**Visit note: handling robot for plate-processing cells**

The customer builds loading cells and sells them to makers of plate and panel machines, who fit them into their own lines. They want a six-axis shelf robot: one that stands on a raised plinth and works on stations around and below it. It comes with its hose package and a vacuum gripper for flat plates. Their customers will later fit other tools, so the rating at the flange counts, not the first gripper.

**What it must do**
- Carry 210 kg, tool and workpiece together, at the flange, with 3.3 m reach from the turning axis to the wrist centre.
- Serve stations all round the plinth, with no dead sector.
- Bring the wrist centre 1.5 m below the plinth's top.
- Make a half turn, stretched out and fully loaded, in 3 s.
- If control fails at that speed and load, the robot itself must end the turn, even with its drives dead.
- Grip plates up to 35 kg, flat or on edge, and keep hold if current or air fails.

**What it meets on site**
- A concrete plinth, 900 mm square on top. Of the robot's fixed base, only supply leads may pass its edge.
- A 1.6 t hoist for the complete robot.
- Tool flange to ISO 9409-1-125-6-M10.
- The customer's 400 V cabinet with servo amplifiers, and air at 6 bar.
- Oil mist, dust and up to 40 °C. Drives and electrics to IP65.

They need 400 a year. It is a middle-priced product: cost matters, but a stopped line costs their customers more, so motors must come off without taking the arm apart.

The maker has the usual machining, sheet-metal, welding, painting and assembly shops of a robot builder. It buys from foundries, forges, moulders, gear makers, heat treaters and trade suppliers of drives, fluid power and electrics.

---

## What 210 kg does at full stretch

The load weighs 2,060 N. I split the reach into 750 mm from A1 to the shoulder, 1,350 mm to the elbow and 1,225 mm to the wrist centre: 3,325 mm. The flange lies 240 mm further on.

At the shoulder the load alone makes 2,060 N × 2.815 m = 5.8 kN m. The arm's own weight roughly doubles that. A2, level and stretched, is the governing case; A1 has inertia to fight, not weight.

## Where the weight goes

| Choice | Taken | Alternative | Why it loses |
|---|---|---|---|
| Shoulder | 750 ahead of A1 | 350 ahead, longer links | Load moment at A2 rises by 2,060 × 0.4 = 0.8 kN m. At 70° down the link arm would cross plinth level about 430 from A1, inside the plinth's 450; now it crosses at about 830 |
| Balance of A2 | Gas-loaded hydraulic cylinder | Steel spring | Rising from 21 to 34 kN over the 392 stroke, it would store about 17 kJ: some 90 kg of wire at 700 MPa |
| Wrist motors | Behind the elbow | At the wrist | 27 kg moves about 1.5 m outward: 0.4 kN m more at A2 |

The cylinder has a 63 bore and a 40 rod, so 1,861 mm² pulls. With the link arm level it pulls about 26 kN on a 202 mm lever: 5.3 kN m. With the link arm upright its line passes close to A2 and it does almost nothing, as it should.

The link arm stands to one side, and the forearm returns over the shoulder. The load therefore passes only about 0.1 m from the middle of A2's bearings and tilts them with 0.2 kN m.

## Six joints, two motors

Three large motors (30 N m rated, 85 peak) and three small ones (8.5 and 25) cover all axes. Bought cycloidal reducers bring their own main bearings, which are the joints' bearings.

| Axis | Worst steady load, kN m | Rated / peak, kN m | Ratio | Motor rpm at full speed |
|---|---|---|---|---|
| A1 | inertia only | 3.9 / 9.8 | 256 | 4,480 |
| A2 | 6.26, estimated, after balance with the gas at 20 °C | 6.3 / 17.5 | 265 | 4,460 |
| A3 | 3.0 load + about 1.2 own weight | 4.9 / 12.25 | 251 | 4,480 |
| A4, A5 | 0.49 with the load at the flange | 1.2 / 3.0 | 194, 210 | 4,390, 4,510 |
| A6 | 2,060 N × offset; 290 mm allowed | 0.6 / 1.5 | 156 | 5,360 |

A2's motor gives 30 × 265 × 0.8 = 6.4 kN m, so motor and reducer run out together. Its carrier is held by friction: 12 M16 × 110 kN × 0.2 × 0.114 m = 30 kN m against the 17.5 peak.

The wrist motors drive three parallel shafts through the forearm, then spur wheels on one axis. A4's drive is hollow, A5's tube runs inside it, and A6's shaft inside that. Two mitre pairs and three spur gears take A6's drive round the A5 joint.

## A full turn that still has an end

A fixed stop would leave a dead sector. A1 needs ±185°, so a dog on the column pushes a loose drag ring along, and the ring's tab meets one of two steel crush tubes at ±187.5°.

With about 4,900 kg m² (estimated), 105°/s stores ½ × 4,900 × 1.83² = 8.2 kJ. A tube folding at an estimated 128 kN over 75 mm takes 9.6 kJ. It is then replaced. By their drawn sizes, the motor's rotor and the A1 wheel spin with about 1.4 kJ more; unless the 4,900 counts them, nothing is left over and the tube must be longer. If the motor still pushes, with 17.4 kN m / 0.242 m = 72 kN at the tube, even 1.4 kJ to spare would last only 19 mm. Switches just past ±185° must therefore cut off A1's amplifier without the control's help; at 105°/s the tab strikes 24 ms later, and whether the customer's cabinet is that quick must be checked. The drag ring has to work them, since the column stands alike at 185° and −175°. But the ring is loose and stays where the dog leaves it, so the switches' reset and their leads' way into the base are still to be worked out. A2, A3 and A5 have polyurethane buffers 2.5° beyond their ranges.

## Iron behind, aluminium in front

| Pieces | Material | Process | What that asks |
|---|---|---|---|
| Base, column, link arm, wrist body | Ductile iron | Sand cast, milled | 2° draft, 4 mm stock, cores |
| Arm, wrist and swing housings | A356, T6 | Sand cast, milled | Washers under highly loaded screws |
| Converter box, gear cover | A356 | Sand cast, milled | No cores |
| Spur gears, pinions, sleeves | 16MnCr5 | Turned, hobbed or broached, hardened, ground | Gear flanks honed by a finisher |
| Shafts, pins, tool flange | 42CrMo4 | Turned; running seats ground | Bar sizes kept where possible |
| Cylinder eyes, head, manifold | C45 | Turned or milled | Straight drilled ways |
| Barrel | S355 | Threaded and honed tube | Thread reliefs |
| Brackets, lids, floor plate | Mostly S235 | Laser, press brake | Constant thickness |
| Gripper plate and spacer, motor plate, dome | 6061-T6 | Milled or turned | Access from two or three sides |
| Retractor tubes | 6063-T6 | Sawn | Stock sections |

At 400 a year sand patterns pay and metal dies don't. Walls are about 18 mm in the column, 14 in the link arm and 12 to 16 in the arm. The link arm's waist, 168 × 234, carries under 20 MPa in steady bending, so stiffness sets its size. Aluminium starts at the elbow, where each kilogram costs most at A2; the slim wrist body goes back to iron.

The barrel is weakest at its thread relief: 29 MPa × 69 / (2 × 5.5) = 182 MPa, at the 290 bar I expect from a quick stroke at 55 °C. The bursting disc opens at 350 bar. S355 yields at 355 MPa, but the relief's fatigue life, at a swing of about 84 MPa in a quick stroke at 20 °C, is still to be worked out.

## Leads, hose and gripper

Power, data and air enter at the rear of the base. The motor harness rises through a 98 mm tube on A1's axis, then runs through the hollow link arm. The tool's hose rises through the same tube, then runs outside, where it can be changed, and ends in a spring retractor on the forearm.

The gripper has two vacuum pads. Their 50 openings of 24 mm hold 50 × 452 mm² × 0.06 MPa = 1,360 N. On edge, at 0.5 friction, that is twice a 35 kg plate's weight. Oil mist can bring friction down to about 0.1, which holds 136 N against 343, so the gripper needs an adjustable ledge under the plate's lower edge; it takes room beside the stack. How far it may reach past the mats, and how it is set to each plate, are still to be worked out. Without current the ejectors keep running; without air, non-return valves shut.

## Building and servicing it

The column and A1 reducer go onto the base, then the base onto its plate. The link arm with both its reducers follows, then the arm. The drive shafts enter from behind while the arm's front is open. The wrist body slides into mesh with its shafts and the A4 reducer, and then takes the hand. The counterbalance is pinned in before it is filled with oil.

All six motors unscrew from outside, A3's once the guard above it is off. The arm is secured first, since each motor holds its axis's brake. The A6 motor slides out of a splined sleeve; the A4 and A5 motors bring their pinions with them. Each axis has a gauge cartridge and notch for zeroing.

## Against the brief

| Target | Verdict |
|---|---|
| 3.3 m reach | Met: 3,325 mm |
| 210 kg at the flange | To be tested, but first the counterbalance needs a larger bore: A2 is estimated at 6.26 of 6.3 kN m with its gas at 20 °C, and at 10 °C the gas pulls 3% less, which makes 6.4 |
| No dead sector | Met: 370° |
| Wrist 1.5 m below plinth top | Met: 1.9 m |
| Half turn in 3 s | To be tested: 9,800 / 4,900 = 2.0 rad/s² gives 2.6 s |
| Robot ends the turn itself | To be worked out, then tested, with the drives dead: 9.6 kJ against 8.2, plus up to 1.4 in rotor and wheel. Missed if the motor still pushes at its peak, which adds 85 N m × 256 × 0.8 × 0.31 rad = 5.4 kJ |
| 35 kg plates, held on failure | Missed with oily plates: on edge, for want of a ledge, and flat if current fails in a fast turn, for want of stops round the plate; the rest to be tested, including leakage |
| 900 mm plinth | Met: plate 776 across, connector 413 behind A1, where 450 is allowed. Whether the concrete holds the anchors, at 24 kN each, must be worked out |
| 1.6 t hoist | To be weighed: 1,365 kg estimated |
| ISO flange, 400 V, 6 bar | Met: six M10 on a 125 circle, 80 bore; motors for 400 V, ejectors for 6 bar. Whether the customer's amplifiers give peaks of 68 and 24 A and read the RS-485 converter is to be asked |
| IP65, 40 °C | Missed at the backs of the base's connectors, which lie in an open hollow: sealant shuts their room under its lid and on the floor plate, but the tunnel to the guard tube needs a sealed cable entry, and the motor leads, which touch there, must first be spread; to be tested for gear rooms, motors, plugs and converter box, which are sealed, and for the air valve and vacuum switches. At 40 °C the motor cables bear 28 and 12 A against 23 and 8; how warm motors and reducers get at rated torque must be measured |
| Motors off without stripping the arm | Met; at A3 one guard comes off first |
| Middle price | Not costed |

**Weak spots still open**
- A2 has no margin. Every 100 mm that the load's centre lies ahead of the flange adds 0.2 kN m, so long tools can't be held stretched out continuously. The larger cylinder should allow for them, once the customer has told us their lengths.
- A crash pushes A1's main bearings sideways with about 150 kN; the reducer's supplier must confirm that.
- With the gripper's line fitted, programs must keep the turns of A4 and A6 within 300° between them.
- The long drive shafts run at an estimated 70% of their whirling speeds.
- An oily plate held flat slides at 0.1 × (1,360 − 343) / 35 = 2.9 m/s², and a full-speed turn at full reach makes 1.83² × 3.325 = 11. Programs must turn it more slowly, and the cell's fence must catch one that an emergency stop throws off. The customer has yet to be asked about both; if either is refused, the gripper needs the stops.

**Not yet in the model below; all four hold up its release**
- The counterbalance's larger bore
- A1's end switches
- The gripper's ledge
- The sealed cable entry behind the connectors

design.py (build123d, millimetres) builds the pieces and their assembly, and ends with product, the parts list, where each made piece names the folder of its shop programs. Part 1 of 6:

FILE: design.py
"""Six-axis shelf robot, 210 kg at 3.3 m, with hose package and plate gripper.

Each link is drawn in its own frame: x ahead along the link, y to the robot's left, its joint at the origin."""
import math
from collections import namedtuple
from functools import cache

from build123d import *


# ---------------------------------------------------------------- axes
A2_X, A2_Z = 750, 590  # shoulder, ahead of A1 and above the floor
LINK = 1350  # A2 to A3
RISE, FORE = 115, 1220  # wrist centre, above and ahead of A3
HAND = 240  # wrist centre to flange face
A1, A2, A3, A4, A5, A6 = 72, -60, 72.5, 0, 77.5, -44
RANGES = {"A1": (-185, 185), "A2": (-120, 70), "A3": (-120, 155), "A4": (-350, 350), "A5": (-122.5, 122.5), "A6": (-350, 350)}
SPEEDS = {"A1": 105, "A2": 101, "A3": 107, "A4": 136, "A5": 129, "A6": 206}
OVERRUN = 2.5  # degrees from the end of a range to its stop
MASTERING = {"A1": 25, "A2": -100, "A3": 110, "A4": 0, "A5": 0, "A6": 0}  # where each axis's gauge pin stands over its notch

# ---------------------------------------------------------------- shop sizes
X, Y, Z = Vector(1, 0, 0), Vector(0, 1, 0), Vector(0, 0, 1)
DRAFT = 2  # degrees, on sand castings
SLOPE = math.tan(math.radians(DRAFT))
STOCK = 4  # on machined faces of castings
PLAY, RING_PLAY, TUBE_PLAY, BOND_GAP, PRESS, BEARING_PRESS, TUBE_PRESS = 0.04, 0.18, 0.3, 0.03, 0.03, 0.01, 0.09  # on the diameter
WARM_PRESS = 0.04  # a 47 bearing ring in aluminium stays tight up to 80 degrees C
CORD, GROOVE_DEPTH, GROOVE_W = 3, 2.5, 3.6  # O-rings on spigots: squeezed 17%
LEAD, EDGE = 1, 0.5  # lead-in chamfer; the break on edges that a hand meets
FACE_MILL, WINDOW_R = 50, 10  # the face mill leaves its radius in the corners of pads, the end mill in those of windows
BACKLASH = 0.1  # of finished teeth; every spur gear's flanks are honed after hardening, to ISO 1328 grade 6
PITCH = {3: 0.5, 4: 0.7, 5: 0.8, 6: 1, 8: 1.25, 10: 1.5, 12: 1.75, 16: 2, 17: 1, 18: 1.5, 20: 1.5, 22: 1.5, 23: 1, 24: 3, 25: 1.5, 30: 2, 40: 1.5, 68: 2}
CAP_HEAD = {3: 5.5, 4: 7, 5: 8.5, 6: 10, 8: 13, 10: 16, 12: 18, 16: 24}  # ISO 4762
Buffer = namedtuple("Buffer", "stud stud_l d h edge")
BUFFER, WRIST_BUFFER = Buffer(10, 16, 38, 20, 4), Buffer(6, 8, 25, 10, 2)
SHORT_GAUGE, LONG_GAUGE, GAUGE_GAP = 26, 44, 3  # mastering cartridges, from seat to tip, and from there to the notch's face
CLIP_SCREWS = (-13, 13)  # every holder of the hose package stands on two M6, in line with the hose

# ---------------------------------------------------------------- motors and reducers
Motor = namedtuple("Motor", "flange flange_t body length pilot circle screw shaft shaft_l key key_h plug seal")
LARGE = Motor(180, 18, 174, 250, 114.3, 200, 12, 32, 58, 10, 3, 40, (35, 47, 7))
SMALL = Motor(104, 10, 98, 240, 95, 115, 8, 19, 40, 0, 0, 23, (22, 35, 7))  # its shaft ends in a spline
MOTOR_SEAL_Z = 4  # a DIN 3760 seal lies flush in each motor's pilot, and keeps the gears' oil off winding and brake
SIGNAL_PLUG = 17  # of every resolver; no power plug has this thread, so the two can't be swapped
# Along a reducer, 0 is the carrier's face; the pin ring's flange lies from flange_z to flange_z + flange_t
Reducer = namedtuple("Reducer", "flange body length gap flange_z flange_t ring_r ring_n ring_m hub pilot hub_r hub_angles hub_m dowel dowel_r dowel_angle shaft bore crank_r ratio")
EVERY_30 = range(0, 360, 30)
DOWEL_L = {12: 32, 10: 24, 6: 16}  # half of it is in the carrier
PIN_PRESS = 0.02  # of a shank of 6
R1 = Reducer(444, 380, 150, 10, 55, 30, 207, 24, 12, 330, 150, 140, EVERY_30, 16, 12, 140, 15, 136, 116, 116, 64.5)
R2 = Reducer(400, 346, 145, 10, 10, 30, 188, 24, 12, 300, LARGE.pilot, 114, EVERY_30, 16, 12, 114, 15, 56, 0, 90, 265)
R3 = Reducer(320, 272, 130, 10, 35, 25, 149, 24, 10, 230, LARGE.pilot, 78, EVERY_30, 16, 12, 78, 15, 56, 0, 72, 251)
R4 = Reducer(225, 186, 92, 4, 32, 15, 103, 16, 8, 162, 72, 72, range(0, 360, 20), 8, 6, 72, 30, 50, 38, 52, 97)
R5 = Reducer(210, 172, 82, 6, 44, 15, 96, 16, 8, 148, 78, 50, [a + b for a in (0, 120, 240) for b in (-20, 0, 20)], 10, 10, 50, 60, 38, 0, 44, 105)
R6 = Reducer(184, 146, 71, 4, 9, 12, 82, 16, 8, 124, 63, 51, range(15, 360, 30), 8, 6, 51, 180, 24, 0, 35, 97)


# ---------------------------------------------------------------- features
def facing(point, out):
    """The plane through a point whose z looks along out."""
    out = Vector(out).normalized()
    across = Z if abs(out.X) > 0.9 else X
    return Plane(Vector(point), across - out * across.dot(out), out)


def ring(centre, out, radius, angles):
    """Points on a bolt circle; a number of holes gives even steps that straddle the centre line."""
    angles = [(k + 0.5) * 360 / angles for k in range(angles)] if isinstance(angles, int) else angles
    return [facing(centre, out).from_local_coords((*polar(radius, a), 0)) for a in angles]


def polar(radius, angle):
    return radius * math.cos(math.radians(angle)), radius * math.sin(math.radians(angle))


def swung(radius, angle, y=0):
    """A point about a joint whose axis is y; the angle counts from ahead, upward."""
    x, z = polar(radius, angle)
    return Vector(x, y, z)


def half_section(profile, on=Plane.XY):
    """The sketch of a turned shape about the plane's z, from (diameter, z) or (diameter, z, corner radius)."""
    corners = [Vector(p[0] / 2, p[1]) for p in profile]
    face = Face(Wire.make_polygon(corners))
    for corner, p in zip(corners, profile):
        if len(p) > 2:
            face = face.fillet_2d(p[2], [face.vertices().sort_by_distance(corner)[0]])
    return Plane(on.origin, on.x_dir, -on.y_dir) * face


def turned(profile, on=Plane.XY, mode=Mode.ADD):
    return revolve(half_section(profile, on), Axis(on.origin, on.z_dir), mode=mode)


def disc(d, z0, z1, bore=0, on=Plane.XY, mode=Mode.ADD):
    return turned([(bore, z0), (d, z0), (d, z1), (bore, z1)], on, mode)


def ridged(profile, low, high, on):
    """A turned shape that lies in the parting z = 0, its ends drafted from low and high."""
    lean = 100 * SLOPE
    wedge = Wire.make_polygon([(low, 0), (low + lean, 150), (high - lean, 150), (high, 0), (high - lean, -150), (low + lean, -150)])
    side = Plane(on.origin, on.z_dir, on.z_dir.cross(Z))
    add(Solid.revolve(half_section(profile, on), 360, Axis(on.origin, on.z_dir)) & Solid.extrude(side.offset(-150) * Face(wedge), side.z_dir * 300))


def boss(point, out, d, height, mode=Mode.ADD):
    """A drafted cast boss whose top is at the point."""
    return turned([(0, -height), (d + height * 0.3, -height), (d, 0, 3), (0, 0)], facing(point, out), mode)


def soft_wire(corners, on, z=0):
    """A closed outline from (u, v, reach): each corner is rounded over that reach along its two sides."""
    spots = [on.from_local_coords((u, v, z)) for u, v, _ in corners]
    ends, edges = [], []
    for k, (spot, corner) in enumerate(zip(spots, corners)):
        sides = [(spots[j] - spot, 0.48 if corners[j][2] else 0.97) for j in (k - 1, (k + 1) % len(spots))]
        ends.append([spot + side.normalized() * min(corner[2], side.length * most) for side, most in sides])
    for k, (spot, (a, b)) in enumerate(zip(spots, ends)):
        if corners[k][2]:
            edges.append(Edge.make_bezier(a, a + (spot - a) * 0.55, b + (spot - b) * 0.55, b))
        edges.append(Edge.make_line(b, ends[(k + 1) % len(spots)][0]))
    return Wire(edges)


def eased(rows, count):
    """Rows at even steps on curves that pass through the given ones and never overshoot them."""
    steps = [math.hypot(b[0] - a[0], max(abs(v - u) for u, v in zip(a[1:5], b[1:5]))) for a, b in zip(rows, rows[1:])]
    rates = [[(v - u) / h for u, v in zip(a, b)] for a, b, h in zip(rows, rows[1:], steps)]
    slopes = [rates[0], *([2 * p * q / (p + q) if p * q > 0 else 0 for p, q in zip(a, b)] for a, b in zip(rates, rates[1:])), rates[-1]]
    for i in range(count):
        s, k = i * sum(steps) / (count - 1), 0
        while k < len(steps) - 1 and s > steps[k]:
            s, k = s - steps[k], k + 1
        t, h = s / steps[k], steps[k]
        yield [(1 + 2 * t) * (1 - t) ** 2 * a + t * (1 - t) ** 2 * h * p + t * t * (3 - 2 * t) * b + t * t * (t - 1) * h * q
               for a, b, p, q in zip(rows[k], rows[k + 1], slopes[k], slopes[k + 1])]


def sculpt(rows, corners, on=Plane.YZ, count=16, mode=Mode.ADD):
    """Lofts a flowing body along the plane's z; a row is its place there and the sizes that corners() takes."""
    return loft([Face(soft_wire(corners(*row[1:]), on, row[0])) for row in eased(rows, count)], clean=False, mode=mode)


def tapered(outline, z0, z1, on=Plane.XY, mode=Mode.ADD):
    """A drafted prism that is widest at z0; outline(inset) gives its corners."""
    return loft([Face(soft_wire(outline(abs(z - z0) * SLOPE), on, z)) for z in (z0, z1)], ruled=True, mode=mode)


def oblong(u0, u1, v0, v1, reach, inset=0):
    u0, u1, v0, v1 = u0 + inset, u1 - inset, v0 + inset, v1 - inset
    return [(u0, v0, reach), (u1, v0, reach), (u1, v1, reach), (u0, v1, reach)]


def crowned(y0, y1, z0, z1, reach):
    """A section that is highest at the parting y = 0 and drafted to both sides."""
    return [(0, z0, 0), (y1, z0 + y1 * SLOPE, reach), (y1, z1 - y1 * SLOPE, reach), (0, z1, 0), (y0, z1 + y0 * SLOPE, reach), (y0, z0 - y0 * SLOPE, reach)]


# A machined feature. out looks out of the metal, and the points lie on the finished face.
#   face: a round of d is cleared up to depth above the point     strip: the same, d wide, from one point to another
#   rebate: a face that leaves a spigot standing     keyseat: a slot with round ends, depth deep     window: the same, square
#   bore: a seat with lead-in     pocket: a plain round recess     spot: a counterbore     groove: in a bore, depth wide     drill, ream, tap: holes
#   rough: the diameter of the hole that is already there, of a rebate's spigot or of a drill's countersink; a thread's pitch, if not the usual one
Cut = namedtuple("Cut", "kind out points d depth rough", defaults=[0])


def cutter(cut):
    """The solids that a machined feature takes away."""
    d, depth = cut.d, cut.depth
    if cut.kind in ("strip", "keyseat", "window"):
        a, b = map(Vector, cut.points)
        on = Plane((a + b) / 2, b - a, cut.out)
        with BuildSketch(on, mode=Mode.PRIVATE) as slot:
            SlotCenterToCenter((b - a).length, d) if cut.kind == "keyseat" else RectangleRounded((b - a).length, d, FACE_MILL / 2 if cut.kind == "strip" else WINDOW_R)
        return [Solid.extrude(slot.sketch.face(), on.z_dir * (depth if cut.kind == "strip" else -depth))]
    if cut.kind in ("face", "rebate"):
        inner = cut.rough if cut.kind == "rebate" else 0
        profile = [(inner, 0), (d, 0), (d, depth), (inner, depth)]
    elif cut.kind == "bore":
        profile = [(0, -depth), (d, -depth), (d, -LEAD), (d + 2 * LEAD, 0), (0, 0)]
    elif cut.kind in ("pocket", "spot", "groove"):
        profile = [(0, -depth), (d, -depth), (d, 0), (0, 0)]
    else:
        core, deep = pilot_hole(cut)
        step = [(core, -depth), (d, -depth)] if core < d else []
        mouth = [(d, (d - cut.rough) / 2), (cut.rough, 0)] if cut.kind == "drill" and cut.rough else [(d, 0)]
        profile = [(0, -deep - 0.3 * core), (core, -deep), *step, *mouth, (0, 0)]
    tool = Solid.revolve(half_section(profile), 360, Axis.Z)
    return [facing(p, cut.out).location * tool for p in cut.points]


def pilot_hole(cut):
    """Diameter and depth of the drill that makes a hole, or goes ahead of its tap or reamer."""
    if cut.kind == "tap":
        pitch = cut.rough or PITCH[cut.d]
        return round(cut.d - pitch, 1), cut.depth + 3 * pitch
    return (cut.d - 0.3, cut.depth + 2) if cut.kind == "ream" else (cut.d, cut.depth)


def machine(cuts):
    """Takes the machined features from the part that is being built: faces, then seats, then holes."""
    for kinds in (("face", "strip", "rebate"), ("bore", "pocket", "spot", "keyseat", "window"), ("groove", "drill", "ream", "tap")):
        if tools := [tool for cut in cuts.values() if cut.kind in kinds for tool in cutter(cut)]:
            add(tools, clean=False, mode=Mode.SUBTRACT)


def clear(thread):
    """ISO 273 medium clearance hole."""
    return {3: 3.4, 4: 4.5, 5: 5.5, 6: 6.6, 8: 9, 10: 11, 12: 13.5, 16: 17.5, 20: 22, 24: 26}[thread]


def moved(points, way):
    return [Vector(p) + way for p in points]


def motor_seat(axis, motor, centre, out, depth, rough):
    return {f"{axis} motor pilot": Cut("bore", out, [centre], motor.pilot, depth, rough),
            f"{axis} motor screws": Cut("tap", out, ring(centre, out, motor.circle / 2, 4), motor.screw, 2 * motor.screw + 2)}


def hub_holes(axis, reducer, centre, out, wall):
    """Sunk screws from a motor's seat into a reducer's carrier."""
    points, m = ring(centre, out, reducer.hub_r, reducer.hub_angles), reducer.hub_m
    return {f"{axis} hub counterbores": Cut("spot", out, points, CAP_HEAD[m] + 2, m + 1), f"{axis} hub screws": Cut("drill", out, points, clear(m), wall + STOCK + 1)}


def hub_dowel(axis, reducer, centre, toward):
    """The pilot centres a carrier and one diamond pin clocks it; the screws' friction takes the peak torque"""
    return {f"{axis} hub dowel": Cut("ream", toward, ring(centre, toward, reducer.dowel_r, [reducer.dowel_angle]), reducer.dowel, DOWEL_L[reducer.dowel] / 2 + 1)}


def gauge_notch(point, out):
    """A drilled cone, in whose point a mastering cartridge's pin sinks deepest"""
    return Cut("drill", out, [Vector(point) + out], 6, 1.2)


def oil_port(point, out, depth):
    """For a DIN 906 M12 x 1.5 taper plug, which seals in its thread and lies flush"""
    return Cut("tap", out, [Vector(point)], 12, depth, 1.5)


# ---------------------------------------------------------------- base
PLATE_D, PLATE_FLATS, PLATE_T = 776, 740, 25
FOOT_X, FOOT_Y, FOOT_CORNER, FOOT_TOP, BOLT_SEAT = 282, 268, 112, 58, 56
BASE_TOP, BASE_DECK = 185, 32
BASE_CONE = [(0, FOOT_TOP - 8), (516, FOOT_TOP - 8), (410, 118, 90), (384, BASE_TOP + STOCK), (0, BASE_TOP + STOCK)]
BASE_HOLLOW = [(0, -20), (444, -20), (448, PLATE_T - STOCK), (446, 50, 20), (364, 108, 60), (348, BASE_TOP - BASE_DECK - STOCK, 12), (100, BASE_TOP - BASE_DECK - STOCK), (95, 230), (0, 230)]
FOOT_ANGLES = [q + s * a for q in (0, 180) for s in (1, -1) for a in (33, 52)]
FOOT_BOLTS = ring((0, 0, PLATE_T), Z, 285, FOOT_ANGLES)
LOCATORS, LOCATOR_SHANK = ring((0, 0, PLATE_T), Z, 290, (42.5, 222.5)), 22  # a round pin and a diamond pin
JUNCTION_X, JUNCTION_W, JUNCTION_TOP, JUNCTION_WALL = (-348, -220), 256, 248, 13
JUNCTION_OUT = Vector(-1, 0, SLOPE).normalized()
JUNCTION_SCREWS = [(x, y, JUNCTION_TOP) for x in (JUNCTION_X[0] + 19, JUNCTION_X[1] - 19) for y in (-110, 110)]
TUBE_D, TUBE_BORE, TUBE_TOP = 110, 98, 440  # cable guard tube
MOTOR_SOCKET, DATA_SOCKET, RATING_PLATE, EARTH_STUD, AIR_INLET = [Vector(JUNCTION_X[0] + (z - PLATE_T + STOCK) * SLOPE, y, z)
                                                                  for y, z in ((45, 170), (-60, 190), (90, 70), (-70, 90), (45, 80))]
SOCKET_HOLES, SOCKET_WINDOW = (65, 110), (72, 90)  # Han 32 B bulkhead housing
# A1 turns more than once round: a dog on the column takes a drag ring along, whose tab meets a crush tube on one of two posts. The tube folds at 128 kN over 75,
# which takes 9.6 kJ; stretched out with 210 kg at full speed the robot brings 8.2. It is renewed after a crash
DRAG_T, DRAG_BORE, DRAG_D, DRAG_PLAY, TAB_R, TAB_HALF = 20, 332, 380, 1, 266, 10.5
DRAG_Z = BASE_TOP + R1.gap - DRAG_T - DRAG_PLAY  # it runs in a rebate of the deck, under the pin ring
DOG_R, DOG_HALF = (192, 221), 4.5  # the dog's nose: radii, and half its angle
DRAG_SWING = RANGES["A1"][1] + OVERRUN - 180 + DOG_HALF + TAB_HALF
CRUSH_D, CRUSH_WALL, CRUSH_L, CRUSH_TIP, CRUSH_SOCKET = 38, 3.5, 126, 8, 10
CRUSH_R, CRUSH_LEAN = 242, 15  # the tube lies along the tangent that the tab reaches 15 degrees after it has struck
CRUSH_SEAT = Vector(CRUSH_R, (CRUSH_TIP / 2 - CRUSH_R) * math.tan(math.radians(CRUSH_LEAN)), DRAG_Z + DRAG_T / 2) + Vector(0, *polar(CRUSH_L, -DRAFT))
POST_R, POST_T, POST_CORNER, POST_TOP = (212, 272), 62, 28, 208
POSTS = [(s, Plane.XY.rotated((0, 0, s * (DRAG_SWING + TAB_HALF + CRUSH_LEAN)))) for s in (1, -1)]
CRUSH_SEATS = [(on.from_local_coords((CRUSH_R, s * CRUSH_SEAT.Y, CRUSH_SEAT.Z)), (on.y_dir * -s + Z * SLOPE).normalized()) for s, on in POSTS]
A1_GAUGE_R, A1_NOTCH_ANGLE = 244, 154
DRAIN_OUT, DRAIN_Z, SUMP_R = Vector(polar(1, 225)), 164, 64
BASE_CUTS = {
    "sole": Cut("face", -Z, [(0, 0, PLATE_T)], 760, STOCK + 1, 420),
    "underside of deck": Cut("face", -Z, [(0, 0, BASE_TOP - BASE_DECK)], 312, STOCK + 1, 96),
    "locators": Cut("ream", -Z, LOCATORS, 20, 22),
    "deck": Cut("face", Z, [(0, 0, BASE_TOP)], 396, STOCK + 1, 90),
    "drag ring track": Cut("rebate", Z, [Z * DRAG_Z], 400, BASE_TOP - DRAG_Z, DRAG_BORE - DRAG_PLAY),
    "junction rim": Cut("strip", Z, [(sum(JUNCTION_X) / 2 + 8, y, JUNCTION_TOP) for y in (-140, 140)], 150, STOCK + 1),
    "carrier pilot": Cut("bore", Z, [(0, 0, BASE_TOP)], R1.pilot, 6, 94),
    "guard tube seat": Cut("bore", Z, [(0, 0, BASE_TOP - 6)], TUBE_D, 20, 94),
    "A1 hub screws": Cut("drill", Z, ring((0, 0, BASE_TOP), Z, R1.hub_r, R1.hub_angles), clear(R1.hub_m), BASE_DECK + 2),
    **hub_dowel("A1", R1, Z * BASE_TOP, Z),
    "sump": Cut("drill", Z, [DRAIN_OUT * SUMP_R + Z * (BASE_TOP - 6)], 8, BASE_TOP - 4 - DRAIN_Z),
    "drain way": Cut("drill", DRAIN_OUT, [DRAIN_OUT * 199 + Z * DRAIN_Z], 10, 198 - SUMP_R),
    "drain": oil_port(DRAIN_OUT * 199 + Z * DRAIN_Z, DRAIN_OUT, 16),
    "A1 notch": gauge_notch((*polar(A1_GAUGE_R, A1_NOTCH_ANGLE), JUNCTION_TOP), Z),
    **{f"crush tube socket {k}": Cut("ream", out, [point], CRUSH_D, CRUSH_SOCKET + 1) for k, (point, out) in enumerate(CRUSH_SEATS, 1)},
    "bolt seats": Cut("spot", Z, moved(FOOT_BOLTS, Z * (FOOT_TOP + 1 - PLATE_T)), 48, FOOT_TOP + 1 - BOLT_SEAT),
    "foot bolts": Cut("drill", Z, moved(FOOT_BOLTS, Z * (BOLT_SEAT - PLATE_T)), 25, 34),
    "lid screws": Cut("tap", Z, JUNCTION_SCREWS, 6, 14),
    "motor socket": Cut("window", -X, [MOTOR_SOCKET + Vector(-2, s * SOCKET_WINDOW[1] / 2, 0) for s in (-1, 1)], SOCKET_WINDOW[0], 19),
    "socket screws": Cut("tap", JUNCTION_OUT, [facing(MOTOR_SOCKET, JUNCTION_OUT).from_local_coords((u * SOCKET_HOLES[0] / 2, v * SOCKET_HOLES[1] / 2, 0)) for u in (-1, 1) for v in (-1, 1)], 5, 17),
    "data socket and air inlet": Cut("tap", JUNCTION_OUT, [DATA_SOCKET, AIR_INLET], 20, 26),
    "earth screw": Cut("tap", JUNCTION_OUT, [EARTH_STUD], 8, 30),
}


@cache
def base_body():
    sole, near = PLATE_T - STOCK, CRUSH_SEAT.Y - (CRUSH_SEAT.Z - FOOT_TOP + 2) * SLOPE

    def foot(inset):
        x, y, c = FOOT_X - inset, FOOT_Y - inset, FOOT_CORNER
        return [(u * s, v * s, 22) for s in (1, -1) for u, v in ((x, c - y), (x, y - c), (x - c, y), (c - x, y))]

    def junction(inset):
        return oblong(*JUNCTION_X, -JUNCTION_W / 2, JUNCTION_W / 2, 10, inset)

    def post(s, inset):
        inner, outer, far = POST_R[0] + inset, POST_R[1] - inset, near + POST_T - inset
        corner = POST_CORNER - 0.6 * inset
        return [(u, s * v, 3) for u, v in ((inner, near + inset), (outer, near + inset), (outer, far - corner), (outer - corner, far), (inner, far))[::s]]

    with BuildPart() as part:
        tapered(foot, sole, FOOT_TOP)
        turned(BASE_CONE)
        tapered(junction, sole, JUNCTION_TOP + STOCK)
        tapered(lambda inset: oblong(-260, -150, -85, 85, 10, inset), FOOT_TOP - 4, 150)  # cable tunnel
        for turn, across in ((90, 60), (90, -60), (270, 60), (270, -60), (0, 45), (0, -45)):  # ribs
            on = Plane.XY.rotated((0, 0, turn))
            loft([Face(soft_wire(oblong(150, tip, across - half, across + half, 7), on, z)) for z, tip, half in ((FOOT_TOP - 2, 262, 16), (165, 194, 10))])
        for turn in (90, 270):  # ledges between the side ribs
            for tip, top in ((244, 88), (213, 136)):
                tapered(lambda inset: oblong(160, tip, -60, 60, 4, inset), FOOT_TOP - 3, top, Plane.XY.rotated((0, 0, turn)))
        tapered(lambda inset: oblong(-245, -202, 86, 126, 6, inset), FOOT_TOP - 2, JUNCTION_TOP + STOCK)  # it carries the A1 notch
        for s, on in POSTS:
            tapered(lambda inset: post(s, inset), FOOT_TOP - 2, POST_TOP, on)
            tapered(lambda inset: oblong(130, POST_R[0] + 18, *sorted((s * near, s * (near + POST_T))), 3, inset + 2), FOOT_TOP - 3, DRAG_Z - STOCK, on)  # its web to the cone
    return part.part


@cache
def base_core():
    """The hollow, the junction box's room and the tunnel between them"""
    with BuildPart() as part:
        turned(BASE_HOLLOW)
        tapered(lambda inset: oblong(*JUNCTION_X, -JUNCTION_W / 2, JUNCTION_W / 2, 26, JUNCTION_WALL + inset), -20, JUNCTION_TOP + 40)
        tapered(lambda inset: oblong(-280, -120, -62, 62, 10, inset), -20, 125)
    return part.part


def make_base():
    with BuildPart() as part:
        add(base_body())
        add(base_core(), mode=Mode.SUBTRACT)
        machine(BASE_CUTS)
    return part.part


# ---------------------------------------------------------------- column
COLUMN_SOLE = BASE_TOP + R1.flange_z + R1.flange_t
COLUMN_WALL, COLUMN_FLOOR = 18, 424
A1_MOTOR, A1_GEAR_Z = Vector(180, 0, 485), 362
A2_HUB, A2_MOTOR = Vector(A2_X, -25, A2_Z), Vector(A2_X, 15, A2_Z)
A2_WALL = A2_MOTOR.Y - A2_HUB.Y
TAIL, TAIL_LEFT, TAIL_RIGHT = Vector(-300, 0, 535), 96, -212.5
BALANCER_Y, PIN_D = -245, 50
BOX_SEAT = Vector(-266, -36, 606)
BRIDGE_X, BRIDGE_FEET, BRIDGE_Z = 50, (-130, 190), 668
STAY_SEAT = Vector(110, -204, 318)
RIM_SEAT, RIM_SCREWS = Vector(-136, -150, 618), (-17, 17)  # the rim bracket's, on the outside of the right rim pad
#              x, right, left, bottom, top, crease height, top's left edge, bottom's left edge and its round
COLUMN_ROWS = [(-335, -120, 78, 500, 590, 520, 66, 60, 80),
               (-270, -135, 122, 430, 600, 462, 104, 90, 80),
               (-160, -146, 190, 335, 616, 425, 150, 150, 80),
               (-20, -150, 234, 318, 644, 520, 192, 205, 80),
               (100, -150, 246, 322, 668, 598, 204, 226, 80),
               (320, -146, 236, 360, 716, 690, 204, 238, 66),
               (440, -84, 218, 374, 742, 722, 190, 230, 52),
               (545, -19, 199, 383, 763, 745, 171, 216, 42),
               (738, -18, 152, 424, 784, 760, 120, 162, 30)]
COLUMN_SKIRT = [(0, COLUMN_SOLE - STOCK), (450, COLUMN_SOLE - STOCK), (450, 372, 20), (384, 424, 40), (0, 436)]
NOSE = [(0, -STOCK), (350, -STOCK), (352, -A2_HUB.Y), (340, 196, 28), (0, 196)]
NOSE_POCKET, POCKET_TAIL = 268, 300
OPENING = [(338, 0, 0), (333, 172, 110), (-20, 166, 60), (-176, 100, 50), (-180, 0, 0), (-176, -108, 40), (334, -112, 60)]
GEAR_ROOM_D, GEAR_ROOM_TOP = 366, 402
SIDE_BOSSES = [(x, y, z) for x, y in ((195, 250), (300, 246)) for z in (565, 475)]
A2_CABLE_WAY = Vector(564, 23, A2_Z + 15)
OIL_LEVEL, OIL_FILLER = Vector(-140, 196, 388), Vector(-105, -70, COLUMN_FLOOR)  # the A1 gears dip by 21 of their 30
RIM_PADS = [(88, 150, 688, 206), (-130, -60, 646, 176), (-176, -134, 630, 146), (-168, -70, 642, RIM_SEAT.Y - STOCK)]  # from x, to x, top, out to y
# For the crane the robot is folded to A2 -80 and A3 155 with the wrist straight, and stays on the hook until its foot bolts are in. Three slings go to a DIN 580 M20
# on the nose, a DIN 580 M16 on the left rim and, 350 to the right of the centre of gravity, a swivel eye M12 on the link arm (LINK_EYE).
# Of 1160 kg they take 660, 200 and 300, and bear 1200, 700 and 750; the centre of gravity hangs under their plane, 120 inside its nearest edge
NOSE_EYE, RIM_EYE = Vector(668, 66, 773), Vector(-92, 160, 639)
A1_GAUGE = Vector(*polar(A1_GAUGE_R, A1_NOTCH_ANGLE - MASTERING["A1"]), JUNCTION_TOP + GAUGE_GAP + 1 + LONG_GAUGE)
A2_GAUGE_R, A2_NOTCH_ANGLE, RIB_FACE = 230, 13, -23
A2_GAUGE = Vector(A2_X, 0, A2_Z) + swung(A2_GAUGE_R, A2_NOTCH_ANGLE - MASTERING["A2"], RIB_FACE + GAUGE_GAP + SHORT_GAUGE)
KEEPER_SCREWS = 38
COLUMN_EARTH = Vector(-105, 105, COLUMN_FLOOR)
STOP_R, STOP_ANGLE, STOP_FACE = (214, 262), 31.5, -62
COLUMN_CUTS = {
    "fork pocket screws": Cut("tap", Y, SIDE_BOSSES, 12, 36),
    "sole": Cut("face", -Z, [(0, 0, COLUMN_SOLE)], 460, STOCK + 1, 360),
    "A1 ring seat": Cut("bore", -Z, [(0, 0, COLUMN_SOLE)], R1.body, 70, R1.body - 2 * STOCK),
    "A1 ring screws": Cut("tap", -Z, ring((0, 0, COLUMN_SOLE), Z, R1.ring_r, R1.ring_n), R1.ring_m, 28),
    "A1 motor face": Cut("strip", Z, [A1_MOTOR + X * s for s in (-96, 96)], 192, STOCK + 1),
    **motor_seat("A1", LARGE, A1_MOTOR, Z, 8, 88),
    "tube seal seat": Cut("bore", Z, [(0, 0, COLUMN_FLOOR)], 130, 12, 116),
    "box pad": Cut("strip", Z, [BOX_SEAT + Y * s for s in (-110, 110)], 176, 26),
    "box screws": Cut("tap", Z, [BOX_SEAT + Vector(0, y, 0) for y in (-40, 40)], 6, 12),
    "bridge pads": Cut("face", Z, [(BRIDGE_X, y, BRIDGE_Z) for y in BRIDGE_FEET], 84, 22),
    "bridge screws": Cut("tap", Z, [(BRIDGE_X, y, BRIDGE_Z) for y in BRIDGE_FEET], 8, 15),
    "A2 hub face": Cut("face", -Y, [A2_HUB], 380, STOCK + 1, 100),
    "tail face": Cut("face", -Y, [TAIL + Y * TAIL_RIGHT], 130, STOCK + 1),
    "stay pad": Cut("strip", -Y, [STAY_SEAT + X * s for s in (-52, 52)], 84, 20),
    "stay screws": Cut("tap", -Y, [STAY_SEAT + X * s for s in (-16, 16)], 8, 15),
    "rim bracket pad": Cut("strip", -Y, [RIM_SEAT + Vector(s, 0, -8) for s in (-50, 84)], 84, STOCK + 1),
    "rim bracket screws": Cut("tap", -Y, [RIM_SEAT + X * s for s in RIM_SCREWS], 8, 15),
    "A2 motor face": Cut("face", Y, [A2_MOTOR], NOSE_POCKET - 8, STOCK + 1, 100),
    **motor_seat("A2", LARGE, A2_MOTOR, Y, 46, 104),
    **hub_holes("A2", R2, A2_MOTOR, Y, A2_WALL),
    **hub_dowel("A2", R2, A2_HUB, -Y),
    "keeper face": Cut("face", Y, [TAIL + Y * TAIL_LEFT], 104, 45, 36),
    "tail pin": Cut("ream", Y, [TAIL + Y * TAIL_LEFT], PIN_D, TAIL_LEFT - TAIL_RIGHT + 2),
    "keeper screws": Cut("tap", Y, ring(TAIL + Y * TAIL_LEFT, Y, KEEPER_SCREWS, (0, 180)), 8, 18),
    "plug seat": Cut("spot", Y, [OIL_LEVEL + Y * 3], 28, 3),
    "oil plug": Cut("tap", Y, [OIL_LEVEL], 18, 14),
    "oil way": Cut("drill", Y, [OIL_LEVEL], 10, 96),
    "oil filler": oil_port(OIL_FILLER, Z, COLUMN_FLOOR - GEAR_ROOM_TOP + 3),
    "eye seats": Cut("spot", Z, moved([NOSE_EYE, RIM_EYE], Z * 8), 42, 8),
    "nose eye": Cut("tap", Z, [NOSE_EYE], 20, 32, 2.5),
    "rim eye": Cut("tap", Z, [RIM_EYE], 16, 28),
    "A1 gauge": Cut("tap", Z, [A1_GAUGE], 8, A1_GAUGE.Z - COLUMN_SOLE + 3),
    "A2 gauge": Cut("tap", Y, [A2_GAUGE], 8, SHORT_GAUGE + 1),
    "earth screw": Cut("tap", Z, [COLUMN_EARTH], 8, 11),
}


def column_section(right, left, bottom, top, crease, top_left, bottom_left, reach, wall=0):
    right, left, bottom, top, top_left, bottom_left = right + wall, left - wall, bottom + wall, top - wall, top_left - wall * 0.6, bottom_left - wall
    corners = [(0, bottom, 0), (bottom_left, bottom + bottom_left * SLOPE, reach), (left, crease - wall * 0.4, 12), (top_left, top - top_left * SLOPE, 8),
               (0, top, 0), (right, top + right * SLOPE, 5 - right / 16), (right, bottom - right * SLOPE, 4 - right / 8)]
    return [corner for corner in corners if corner[2] or not wall]


def nose_pocket(wall, mode):
    """The A2 motor's pocket, which runs out backward in a teardrop."""
    sections = []
    for y, tail in ((STOCK - wall * 4, 0), (230, POCKET_TAIL - NOSE_POCKET / 2)):
        r = NOSE_POCKET / 2 + wall + y * SLOPE
        k, tip = r * math.tan(math.radians(22.5)), 0.3 if tail else 1
        outline = [(r, -k), (r, k), (k, r), (-k, r), (-r - tail, k * tip), (-r - tail, -k * tip), (-k, -r), (k, -r)]
        sections.append(Face(soft_wire([(u, v, k) for u, v in outline], facing(A2_MOTOR, Y), y)))
    loft(sections, ruled=True, mode=mode)


def a2_stop(inset):
    """The block behind the A2 reducer; the link arm's buffers meet its flanks 2.5 degrees past each end of the range."""
    flank = lambda s: [(A2_X - u, A2_Z + s * (v - 1.2 * inset), 5) for u, v in (polar(r, STOP_ANGLE) for r in (STOP_R[0] + 1.5 * inset, STOP_R[1] - inset))]
    return [(440 + inset, 512 + inset, 8), *flank(-1)[::-1], (528 - inset, A2_Z, 50), *flank(1), (440 + inset, 668 - inset, 8)]


@cache
def column_body():
    with BuildPart() as part:
        sculpt(COLUMN_ROWS, column_section, count=30)
        turned(COLUMN_SKIRT)
        turned(NOSE, facing(A2_HUB, Y))
        turned([(0, TAIL_RIGHT - STOCK), (112, TAIL_RIGHT - STOCK), (128, 0), (118, TAIL_LEFT + STOCK), (0, TAIL_LEFT + STOCK)], facing(TAIL, Y))
        for side in (122, -50):
            tapered(lambda inset: oblong(BOX_SEAT.X - 68, BOX_SEAT.X + 82, 560, BOX_SEAT.Z + 8, 4, inset), 0, side, Plane.XZ)
        for y in BRIDGE_FEET:
            tapered(lambda inset: oblong(BRIDGE_X - 34, BRIDGE_X + 34, 615, BRIDGE_Z + 10, 6, inset), 0, -y - math.copysign(20, y), Plane.XZ)
        tapered(lambda inset: oblong(STAY_SEAT.X - 42, STAY_SEAT.X + 42, STAY_SEAT.Z - 32, STAY_SEAT.Z + 32, 10, inset), 100, STOCK - STAY_SEAT.Y, Plane.XZ)
        tapered(a2_stop, 5, -STOP_FACE, Plane.XZ)
        for point in SIDE_BOSSES:
            boss(point, Y, 26, 22)
        boss(OIL_LEVEL + Y * 2, Y, 36, 48)
        for x0, x1, top, y in RIM_PADS:
            tapered(lambda inset: oblong(x0 - 6, x1 + 6, top - 64, top, 6, inset), 0, -y, Plane.XZ)
        for y in (112, -16):  # the step on the nose
            tapered(lambda inset: oblong(720, 802, 735, 774, 5, inset), 0, -y, Plane.XZ)
        tapered(lambda inset: oblong(A1_GAUGE.X - 16, A1_GAUGE.X + 16, COLUMN_SOLE + 2, A1_GAUGE.Z + 1.5, 4, inset), -140, -A1_GAUGE.Y - 14, Plane.XZ)
        for y in (A2_GAUGE.Y, RIB_FACE + 6):
            tapered(lambda inset: oblong(A2_GAUGE.X - 14, A2_GAUGE.X + 14, 760, A2_GAUGE.Z + 13, 12, inset), 0, -y, Plane.XZ)
        nose_pocket(0, Mode.SUBTRACT)
        turned([(0, -50), (104, -50), (101, -A2_MOTOR.Y), (104, 10), (0, 10)], facing(A2_MOTOR, Y), Mode.SUBTRACT)
    return part.part


@cache
def column_core():
    """The hollow, the open top and the A1 gear room"""
    with BuildPart() as part:
        rows = [(-340, -118, 76, 498, 574, 540, 66, 62, 30), (-270, -135, 120, 442, 600, 496, 102, 88, 60), (-160, -146, 186, 345, *COLUMN_ROWS[2][4:]), *COLUMN_ROWS[3:8], (712, -18, 158, 419, 782, 752, 127, 168, 32)]
        sculpt(rows, lambda *row: column_section(*row, wall=COLUMN_WALL), count=22)
        turned([(0, TAIL_LEFT - 34), (92, TAIL_LEFT - 34), (136, TAIL_LEFT - 10), (136, 200), (0, 200)], facing(TAIL, Y), Mode.SUBTRACT)
        nose_pocket(COLUMN_WALL, Mode.SUBTRACT)
        turned([(0, 250), (446, 250), (446, 345, 20), (392, COLUMN_FLOOR, 20), (0, COLUMN_FLOOR)], mode=Mode.SUBTRACT)
        tapered(lambda inset: oblong(A1_MOTOR.X - 94, A1_MOTOR.X + 94, -94, 94, 22, inset), 340, A1_MOTOR.Z + STOCK, mode=Mode.SUBTRACT)
        disc(38, -90, 0, on=facing(OIL_LEVEL, Y), mode=Mode.SUBTRACT)
        disc(46, -56, 0, on=Plane(NOSE_EYE), mode=Mode.SUBTRACT)
        extrude(Face(soft_wire(OPENING, Plane.XY, 570)), 230, Z)
        d = R1.body - 2 * STOCK
        turned([(0, 190), (d, 190), (d, COLUMN_SOLE + 72), (GEAR_ROOM_D, COLUMN_SOLE + 76), (GEAR_ROOM_D, GEAR_ROOM_TOP, 14), (118, GEAR_ROOM_TOP), (118, 450), (0, 450)])
        turned([(0, A1_GEAR_Z - 5 - A1_MOTOR.Z), (88, A1_GEAR_Z - 5 - A1_MOTOR.Z), (148, -108, 10), (148, -24, 6), (88, -18), (88, 20), (0, 20)], Plane(A1_MOTOR))
        tapered(lambda inset: oblong(-44, 44, -30, 30, 20, inset), 0, 150, facing(A2_CABLE_WAY, Y))
        disc(PIN_D - 10, TAIL_RIGHT - 50, TAIL_LEFT + 70, on=facing(TAIL, Y))
    return part.part


def make_column():
    with BuildPart() as part:
        add(column_body())
        add(column_core(), clean=False, mode=Mode.SUBTRACT)
        machine(COLUMN_CUTS)
    return part.part


# ---------------------------------------------------------------- link arm
A3_HUB_Y = -75
HUB_FACE = Vector(0, A2_HUB.Y - R2.flange_z - R2.flange_t, 0)
HEAD_FACE = Vector(LINK, A3_HUB_Y - R3.flange_z - R3.flange_t, 0)
HUB_DEPTH, HEAD_DEPTH = 108, 74
HEAD_R, LINK_WALL = 162, 14
ROD_PIN, PIN_FACE, PIN_DEPTH = Vector(-25, BALANCER_Y, 202), -340, 180
FORK_GAP = 84
#            x, outer side, inner side, front, rear, facet
LINK_ROWS = [(-62, -350, -190, -100, 100, 34), (-30, -376, -172, -150, 140, 44), (60, -390, -150, -176, 160, 54), (200, -396, -150, -164, 148, 60),
             (420, -398, -196, -140, 130, 58), (680, -392, -212, -126, 120, 56), (960, -372, -204, -118, 116, 52), (1130, -346, -188, -124, 124, 48),
             (1250, -322, -170, -146, 146, 40),
             *[(LINK + u, -302 + u * 0.22, -160, -v, v, min(34, v * 0.4)) for u, v in (polar(HEAD_R, a) for a in (90, 70, 50, 30, 10))]]
LINK_HUB = [(0, -STOCK), (414, -STOCK), (414, 40, 8), (388, 50, 10), (380, 132, 24), (0, 139)]
LINK_HEAD = [(0, -STOCK), (330, -STOCK), (330, 62, 20), (250, 90), (0, 90)]
#           z, lower end, upper end, outer side, inner side
LUG_ROWS = [(-4, -90, 228, -356, -164), (130, -84, 205, -349, -165), (195, -81, 110, -346, -167), (235, -70, 52, -344, -169), (260, -42, 0, -342, -171)]
RIB_R, RIB_ANGLES, BUFFER_R, BUFFER_Y = (211, 249), (-71, 21), 230, -44
RECESS_FLOOR = -234
CLAMP_SEATS = [Vector(165, -401, 0), Vector(1060, -370, 0)]
LINK_BOSSES = [(x, y, z) for x, y in ((505, -402), (657, -398)) for z in (-56, 56)]
LINK_BOSS_D, LINK_EYE = 32, Vector(LINK_BOSSES[-1])  # the upper rear boss has a seat for the swivel eye
HARNESS_IN, HARNESS_OUT = Vector(-62, -324, 0), Vector(1170, -282, 0)
LINK_PLUGS = [Vector(-135, -195, 0), Vector(LINK + 60, RECESS_FLOOR + 4, 0)]
# The spout round the harness's way into the arm is A3's dog: it meets a buffer on each end of a rib across the link arm's inner side
SPOUT_R, SPOUT_D, SPOUT_END, SPOUT_ANGLE = 246, 78, -200, sum(RANGES["A3"]) / 2
A3_STOP_ANGLE, A3_BUFFER_Y, A3_RIB_TOP = SPOUT_ANGLE - RANGES["A3"][0] + OVERRUN, -191, -168
A3_BUFFERS = [(X * LINK + swung(SPOUT_R, s * A3_STOP_ANGLE, A3_BUFFER_Y) - out * (SPOUT_D / 2 + 1 + BUFFER.h), out) for s in (1, -1) for out in [swung(1, s * (A3_STOP_ANGLE - 90))]]
A3_GAUGE_R, A3_NOTCH_Y = 187, -164
A3_GAUGE = Vector(LINK + A3_GAUGE_R, A3_NOTCH_Y - GAUGE_GAP - SHORT_GAUGE, 0)
LINK_CUTS = {
    "lifting and load screws": Cut("tap", -Y, LINK_BOSSES, 12, 30),
    "eye seat": Cut("spot", -Y, [LINK_EYE], LINK_BOSS_D + 2, 2),
    "hub face": Cut("face", Y, [HUB_FACE], 418, STOCK + 1, 340),
    "A2 ring seat": Cut("bore", Y, [HUB_FACE], R2.body, HUB_DEPTH, R2.body - 2 * STOCK),
    "A2 ring screws": Cut("tap", Y, ring(HUB_FACE, Y, R2.ring_r, R2.ring_n), R2.ring_m, 28),
    "head face": Cut("face", Y, [HEAD_FACE], 340, STOCK + 1, 250),
    "A3 ring seat": Cut("bore", Y, [HEAD_FACE], R3.body, HEAD_DEPTH, R3.body - 2 * STOCK),
    "A3 ring screws": Cut("tap", Y, ring(HEAD_FACE, Y, R3.ring_r, R3.ring_n), R3.ring_m, 24),
    "keeper face": Cut("face", -Y, [(ROD_PIN.X, PIN_FACE, ROD_PIN.Z)], 104, 40),
    "rod pin": Cut("ream", -Y, [(ROD_PIN.X, PIN_FACE, ROD_PIN.Z)], PIN_D, PIN_DEPTH),
    "keeper screws": Cut("tap", -Y, ring((ROD_PIN.X, PIN_FACE, ROD_PIN.Z), -Y, KEEPER_SCREWS, (90, 270)), 8, 18),
    "plug seats": Cut("spot", -Y, moved(LINK_PLUGS, Y * -6), 28, 6),
    "oil plugs": Cut("tap", -Y, LINK_PLUGS, 18, 24),
    "clamp pads": Cut("face", -Y, CLAMP_SEATS, 90, STOCK + 3),
    "clamp screws": Cut("tap", -Y, [seat + X * s for seat in CLAMP_SEATS for s in CLIP_SCREWS], 6, 13),
    **{f"buffer {k}": Cut("tap", Vector(-s * polar(1, a)[1], 0, s * polar(1, a)[0]), [(polar(BUFFER_R, a)[0], BUFFER_Y, polar(BUFFER_R, a)[1])], 10, 20)
       for k, (a, s) in enumerate(zip(RIB_ANGLES, (-1, 1)), 1)},
    **{f"buffer {k}": Cut("tap", out, [point], BUFFER.stud, 20) for k, (point, out) in enumerate(A3_BUFFERS, 3)},
    "A2 notch": gauge_notch(swung(A2_GAUGE_R, A2_NOTCH_ANGLE, RIB_FACE), Y),
    "A3 gauge seat": Cut("spot", -Y, [A3_GAUGE - Y * STOCK], 17, STOCK),
    "A3 gauge": Cut("tap", -Y, [A3_GAUGE], 8, SHORT_GAUGE + 1),
}


def link_section(outer, inner, front, rear, facet, wall=0):
    """Eight-sided, widest at the parting z = 0."""
    outer, inner, front, rear, facet = outer + wall, inner - wall, front + wall, rear - wall, facet - wall * 0.6
    half = lambda z, s: [(inner - abs(z) * SLOPE, z - s * facet, 16), (inner - facet, z, 16), (outer + facet, z, 16), (outer + abs(z) * SLOPE, z - s * facet, 16)]
    return [(inner, 0, 0), *half(rear, 1), (outer, 0, 0), *half(front, -1)[::-1]]


def fork_gap(wall):
    """The gap in which the counterbalance's rod swings."""
    ends = ((-260, -8), (0, -18), (150, 48), (300, 118))
    loft([Face(soft_wire(oblong(-260, end, BALANCER_Y - FORK_GAP / 2 - abs(z) * SLOPE, BALANCER_Y + FORK_GAP / 2 - 6 + abs(z) * SLOPE, 12, -wall), Plane.XY, z)) for z, end in ends], ruled=True, mode=Mode.SUBTRACT)


def head_recess(wall, mode):
    """The teardrop in the head's outer side."""
    sections = []
    for y, r in ((RECESS_FLOOR + wall, 100 + wall), (RECESS_FLOOR - 182, 128 + wall)):
        k = r * math.tan(math.radians(22.5))
        outline = [(r, -k), (r, k), (k, r), (-k, r), (-r - 96, 22 + wall), (-r - 96, -22 - wall), (-k, -r), (k, -r)]
        sections.append(Face(soft_wire([(u, v, k) for u, v in outline], facing((LINK, y, 0), -Y))))
    loft(sections, ruled=True, mode=mode)


@cache
def link_body():
    with BuildPart() as part:
        sculpt(LINK_ROWS, link_section, count=40)
        sculpt(LUG_ROWS, lambda *row: oblong(*row, 14), Plane.XY, 8)
        fork_gap(0)
        turned(LINK_HUB, facing(HUB_FACE, -Y))
        turned(LINK_HEAD, facing(HEAD_FACE, -Y))
        rib = [(396, 6), (2 * RIB_R[0], 6), (2 * RIB_R[0], -42, 5), (2 * RIB_R[1], -42, 8), (2 * RIB_R[1], 10, 14), (396, 32)]
        revolve(half_section(rib, Plane(HUB_FACE, X.rotate(Axis.Y, -RIB_ANGLES[0]), -Y)), Axis(HUB_FACE, -Y), RIB_ANGLES[1] - RIB_ANGLES[0])
        for seat in CLAMP_SEATS:
            boss(seat - Y * STOCK, -Y, 72, 32)
        for point in LINK_BOSSES:
            boss(point, -Y, LINK_BOSS_D, 16)
        rib_section = lambda near, far, top: Face(Wire.make_polygon([(p.X, y, p.Z) for p, y in ((near, top), (far, top), (far, top - 66), (near, top - 66))]))
        ends = [rib_section(*(point + swung(u, s * A3_STOP_ANGLE) for u in (-20, 20)), A3_BUFFER_Y + BUFFER.d / 2) for (point, _), s in zip(A3_BUFFERS, (1, -1))]
        loft([ends[0], rib_section(X * (LINK - 207), X * (LINK - 290), A3_RIB_TOP), ends[1]], ruled=True)
        for z in (14, -14):
            tapered(lambda inset: oblong(LINK + 150, A3_GAUGE.X + 13, A3_GAUGE.Y - 2, A3_RIB_TOP - 1, 5, inset), 0, z)
    return part.part

@cache
def link_cores():
    """The beam's hollow with the recess in the head, and the two reducer rooms."""
    with BuildPart() as beam:
        rows = [(-28, -372, -184, -146, 138, 42), (60, -388, -182, -174, 160, 44), (200, -395, -180, *LINK_ROWS[3][3:5], 54), *LINK_ROWS[4:8], (1250, -320, -178, -142, 142, 40), (1320, -305, -172, -154, 154, 36)]
        sculpt(rows, lambda *row: link_section(*row, wall=LINK_WALL), count=22)
        loft([Face(soft_wire(oblong(0, end, -330, -186, 14), Plane.XY, z)) for z, end in ((90, 200), (128, 178), (192, 88))], ruled=True)
        fork_gap(LINK_WALL + 2)
        disc(130, -200, 200, on=facing(ROD_PIN, Y), mode=Mode.SUBTRACT)
        disc(R3.body + 44, 0, HEAD_DEPTH + LINK_WALL + 4, on=facing(HEAD_FACE, -Y), mode=Mode.SUBTRACT)
        head_recess(LINK_WALL, Mode.SUBTRACT)
        head_recess(0, Mode.ADD)
        disc(44, -150, 110, on=facing(HARNESS_IN, X))
        disc(52, -70, 50, on=facing(HARNESS_OUT, X))
    rooms = []
    for centre, reducer, depth in ((HUB_FACE, R2, HUB_DEPTH), (HEAD_FACE, R3, HEAD_DEPTH)):
        with BuildPart() as room:
            disc(reducer.body - 2 * STOCK, -90, depth + 2, on=facing(centre, -Y))
        rooms.append(room.part)
    return [beam.part, *rooms]


def make_link_arm():
    with BuildPart() as part:
        add(link_body())
        add(link_cores(), clean=False, mode=Mode.SUBTRACT)
        machine(LINK_CUTS)
    return part.part


# ---------------------------------------------------------------- arm
ARM_REAR, ARM_FRONT, ARM_D, ARM_WALL = -120, 725, 225, 12
MOTOR_PLATE_T = 16
MODULE, GEAR_W = 2, 16  # wrist gears
MOTOR_TEETH, SHAFT_TEETH, PINION_TEETH, WHEEL_TEETH, CHEEK_TEETH = 29, 36, 23, 37, 29
SHAFT_R = MODULE * (PINION_TEETH + WHEEL_TEETH) / 2
SHAFTS = {"A4": (48, RISE + 36), "A5": (-48, RISE + 36), "A6": (0, RISE + SHAFT_R)}  # y, z
MOTOR_Z = RISE + SHAFT_R
MOTOR_Y = SHAFTS["A4"][0] + math.sqrt((MODULE * (MOTOR_TEETH + SHAFT_TEETH) / 2) ** 2 - (MOTOR_Z - SHAFTS["A4"][1]) ** 2)
MOTORS = {"A4": (MOTOR_Y, MOTOR_Z), "A5": (-MOTOR_Y, MOTOR_Z), "A6": (0, MOTOR_Z)}
GEARED = ("A4", "A5")
GEAR_ROOM = 20
RAIL_Z, RAIL_X, RAIL_SCREW_Y = 254, (130, 460), 30
#           x, right, left, bottom, top, corner
ARM_ROWS = [(ARM_REAR - STOCK, -164, 164, 96, 246, 18), (-50, -160, 160, 84, 244, 26), (80, -138, 138, 10, 242, 60),
            (220, -119, 119, -24, 238, 100), (450, -114, 114, -10, 232, 112), (ARM_FRONT - 12, -112, 112, 2, 228, 108)]
ARM_BARREL, RELIEF_D, RELIEF_Y = 270, 338, -98
HUMP_R, HUMP_Z, HUMP_FROM = 46, 82, 585
ARM_BOSSES = [(x, 78) for x in (306, 472)]
GUARD_SEAT = Vector(165, 138, 140)
HARNESS_WAY, A3_NOTCH = swung(SPOUT_R, SPOUT_ANGLE), swung(A3_GAUGE_R, MASTERING["A3"], A3_NOTCH_Y)
CLAMP_STAY_SEAT, GROMMET_SEAT = Vector(410, -118, 110), 119
STAY_PAD = (64, 32)  # it gives the clamp stay a flat seat on the arm's round side, and lies under it
# Behind the gear rooms each shaft has a lip seal, a DIN 472 ring and a bearing that locates it; a second bearing floats in the arm's front wall
SHAFT_SEAL, SIDE_SEAL, SEAL_GRIP = (30, 47, 7), (28, 42, 7), 0.2  # a seal's jacket is so much over size
BORE_CLIP_T, BORE_GROOVE_W, BORE_GROOVE = 1.75, 1.85, 2.5  # the groove is so much larger than the bore
REAR_BEARING_X, FRONT_BEARING_X, SLIDE_FIT = -90, 706, 0.02
#                    bore, outside, width, inner ring's outside, grams
BEARINGS = {"3204": (20, 47, 20.6, 29, 160), "6004": (20, 42, 12, 27, 69), "6207": (35, 72, 17, 46, 290), "6802": (15, 24, 5, 17.9, 7), "6805": (25, 37, 7, 28.3, 22),
            "6902": (15, 28, 7, 19.4, 16), "6906": (30, 47, 9, 35, 48)}
REAR_SEATS = [("side", [SHAFTS[a] for a in GEARED], *BEARINGS["6004"][1:3], 36), ("middle", [SHAFTS["A6"]], *BEARINGS["6906"][1:3], 44)]  # places, diameter, width, way behind
HUB_WASHER = (28, 17, 2.5)  # ISO 7092: it spreads an M16's 110 kN on the aluminium
HOUSING_WASHER = (20, 10.5, 2)  # ISO 7089: an M10's 42 kN presses the aluminium with 190 MPa
PLATE_SCREWS = [(y, 233) for y in (-140, -54, 54, 140)] + [(y, 115) for y in (0, 100, 145)]
PLATE_DOWELS = [(-100, 232), (100, 232)]
HOUSING_SCREWS = [s * a for s in (1, -1) for a in (26.5, 81, 109, 137, 165)]
HOUSING_SCREW_R, HOUSING_SPIGOT, HOUSING_DOWELS = 76.5, 200, [(0, RISE - 80), (0, RISE + 92)]  # the dowels set the pinions in line with their shafts


def across(x, spots):
    return [Vector(x, y, z) for y, z in spots]


ARM_CUTS = {
    "left lifting screws": Cut("tap", Y, [(x, 120, z) for x, z in ARM_BOSSES], 12, 32),
    "right lifting screws": Cut("tap", -Y, [(x, -120, z) for x, z in ARM_BOSSES], 12, 32),
    "A3 hub face": Cut("face", -Y, [(0, A3_HUB_Y, 0)], ARM_BARREL + 8, STOCK + 1, 100),
    "A3 motor face": Cut("strip", Y, [(92, 0, 0), (-150, 0, 0)], 184, STOCK + 1),
    **motor_seat("A3", LARGE, (0, 0, 0), Y, 81, 100),
    **hub_holes("A3", R3, (0, 0, 0), Y, -A3_HUB_Y),
    **hub_dowel("A3", R3, Y * A3_HUB_Y, -Y),
    "A3 notch": gauge_notch(A3_NOTCH, -Y),
    "stay pad": Cut("strip", -Y, [CLAMP_STAY_SEAT + X * s for s in (-46, 46)], 56, STOCK + 1),
    "stay screws": Cut("tap", -Y, [CLAMP_STAY_SEAT + X * s for s in (-16, 16)], 8, 22),
    "A3 washer seats": Cut("spot", Y, ring(Y * (STOCK + 1), Y, R3.hub_r, R3.hub_angles), HUB_WASHER[0] + 1, STOCK + 1 + R3.hub_m + 1 + HUB_WASHER[2]),
    "guard pad": Cut("strip", Y, [GUARD_SEAT + X * s for s in (-62, 62)], 70, 14),
    "guard screws": Cut("tap", Y, [GUARD_SEAT + Vector(s, 0, 4) for s in (-30, 30)], 8, 16),
    "rear face": Cut("strip", -X, across(ARM_REAR, [(-178, 171), (178, 171)]), 176, STOCK + 1),
    "wheel rooms": Cut("pocket", -X, across(ARM_REAR, [SHAFTS[a] for a in GEARED]), 82, GEAR_ROOM),
    "pinion rooms": Cut("pocket", -X, across(ARM_REAR, [MOTORS[a] for a in GEARED]), 68, GEAR_ROOM),
    "shaft end reliefs": Cut("spot", -X, across(ARM_REAR + GEAR_ROOM, [MOTORS[a] for a in GEARED]), 28, 7),
    **{f"{name} shaft way": Cut("spot", -X, across(ARM_REAR, places), way, 52) for name, places, *_, way in REAR_SEATS},
    "seal way": Cut("pocket", -X, across(ARM_REAR, [SHAFTS["A6"]]), 66, GEAR_ROOM, 44),
    **{f"grease {name}": oil_port((ARM_REAR + 13, s * 165, MOTOR_Z), Y * s, 27) for name, s in (("filler", 1), ("outlet", -1))},
    **{f"{name} bearing seat": Cut("bore", -X, across(ARM_REAR + GEAR_ROOM, places), d + SLIDE_FIT, REAR_BEARING_X + width - ARM_REAR - GEAR_ROOM, way) for name, places, d, width, way in REAR_SEATS},
    **{f"{name} clip groove": Cut("groove", -X, across(REAR_BEARING_X - BORE_GROOVE_W, places), d + BORE_GROOVE, BORE_GROOVE_W) for name, places, d, *_ in REAR_SEATS},
    "plate screws": Cut("tap", -X, across(ARM_REAR, PLATE_SCREWS), 6, 16),
    "plate dowels": Cut("ream", -X, across(ARM_REAR, PLATE_DOWELS), 6, 12),
    "front face": Cut("face", X, [(ARM_FRONT, 0, RISE)], 270, STOCK + 1),
    "housing recess": Cut("bore", X, [(ARM_FRONT, 0, RISE)], HOUSING_SPIGOT, 4),
    "front shaft ways": Cut("spot", X, across(ARM_FRONT, SHAFTS.values()), 34, 42),
    "front bearing seats": Cut("bore", X, across(ARM_FRONT - 4, SHAFTS.values()), BEARINGS["6805"][1] + SLIDE_FIT, ARM_FRONT - 3 - FRONT_BEARING_X, 34),
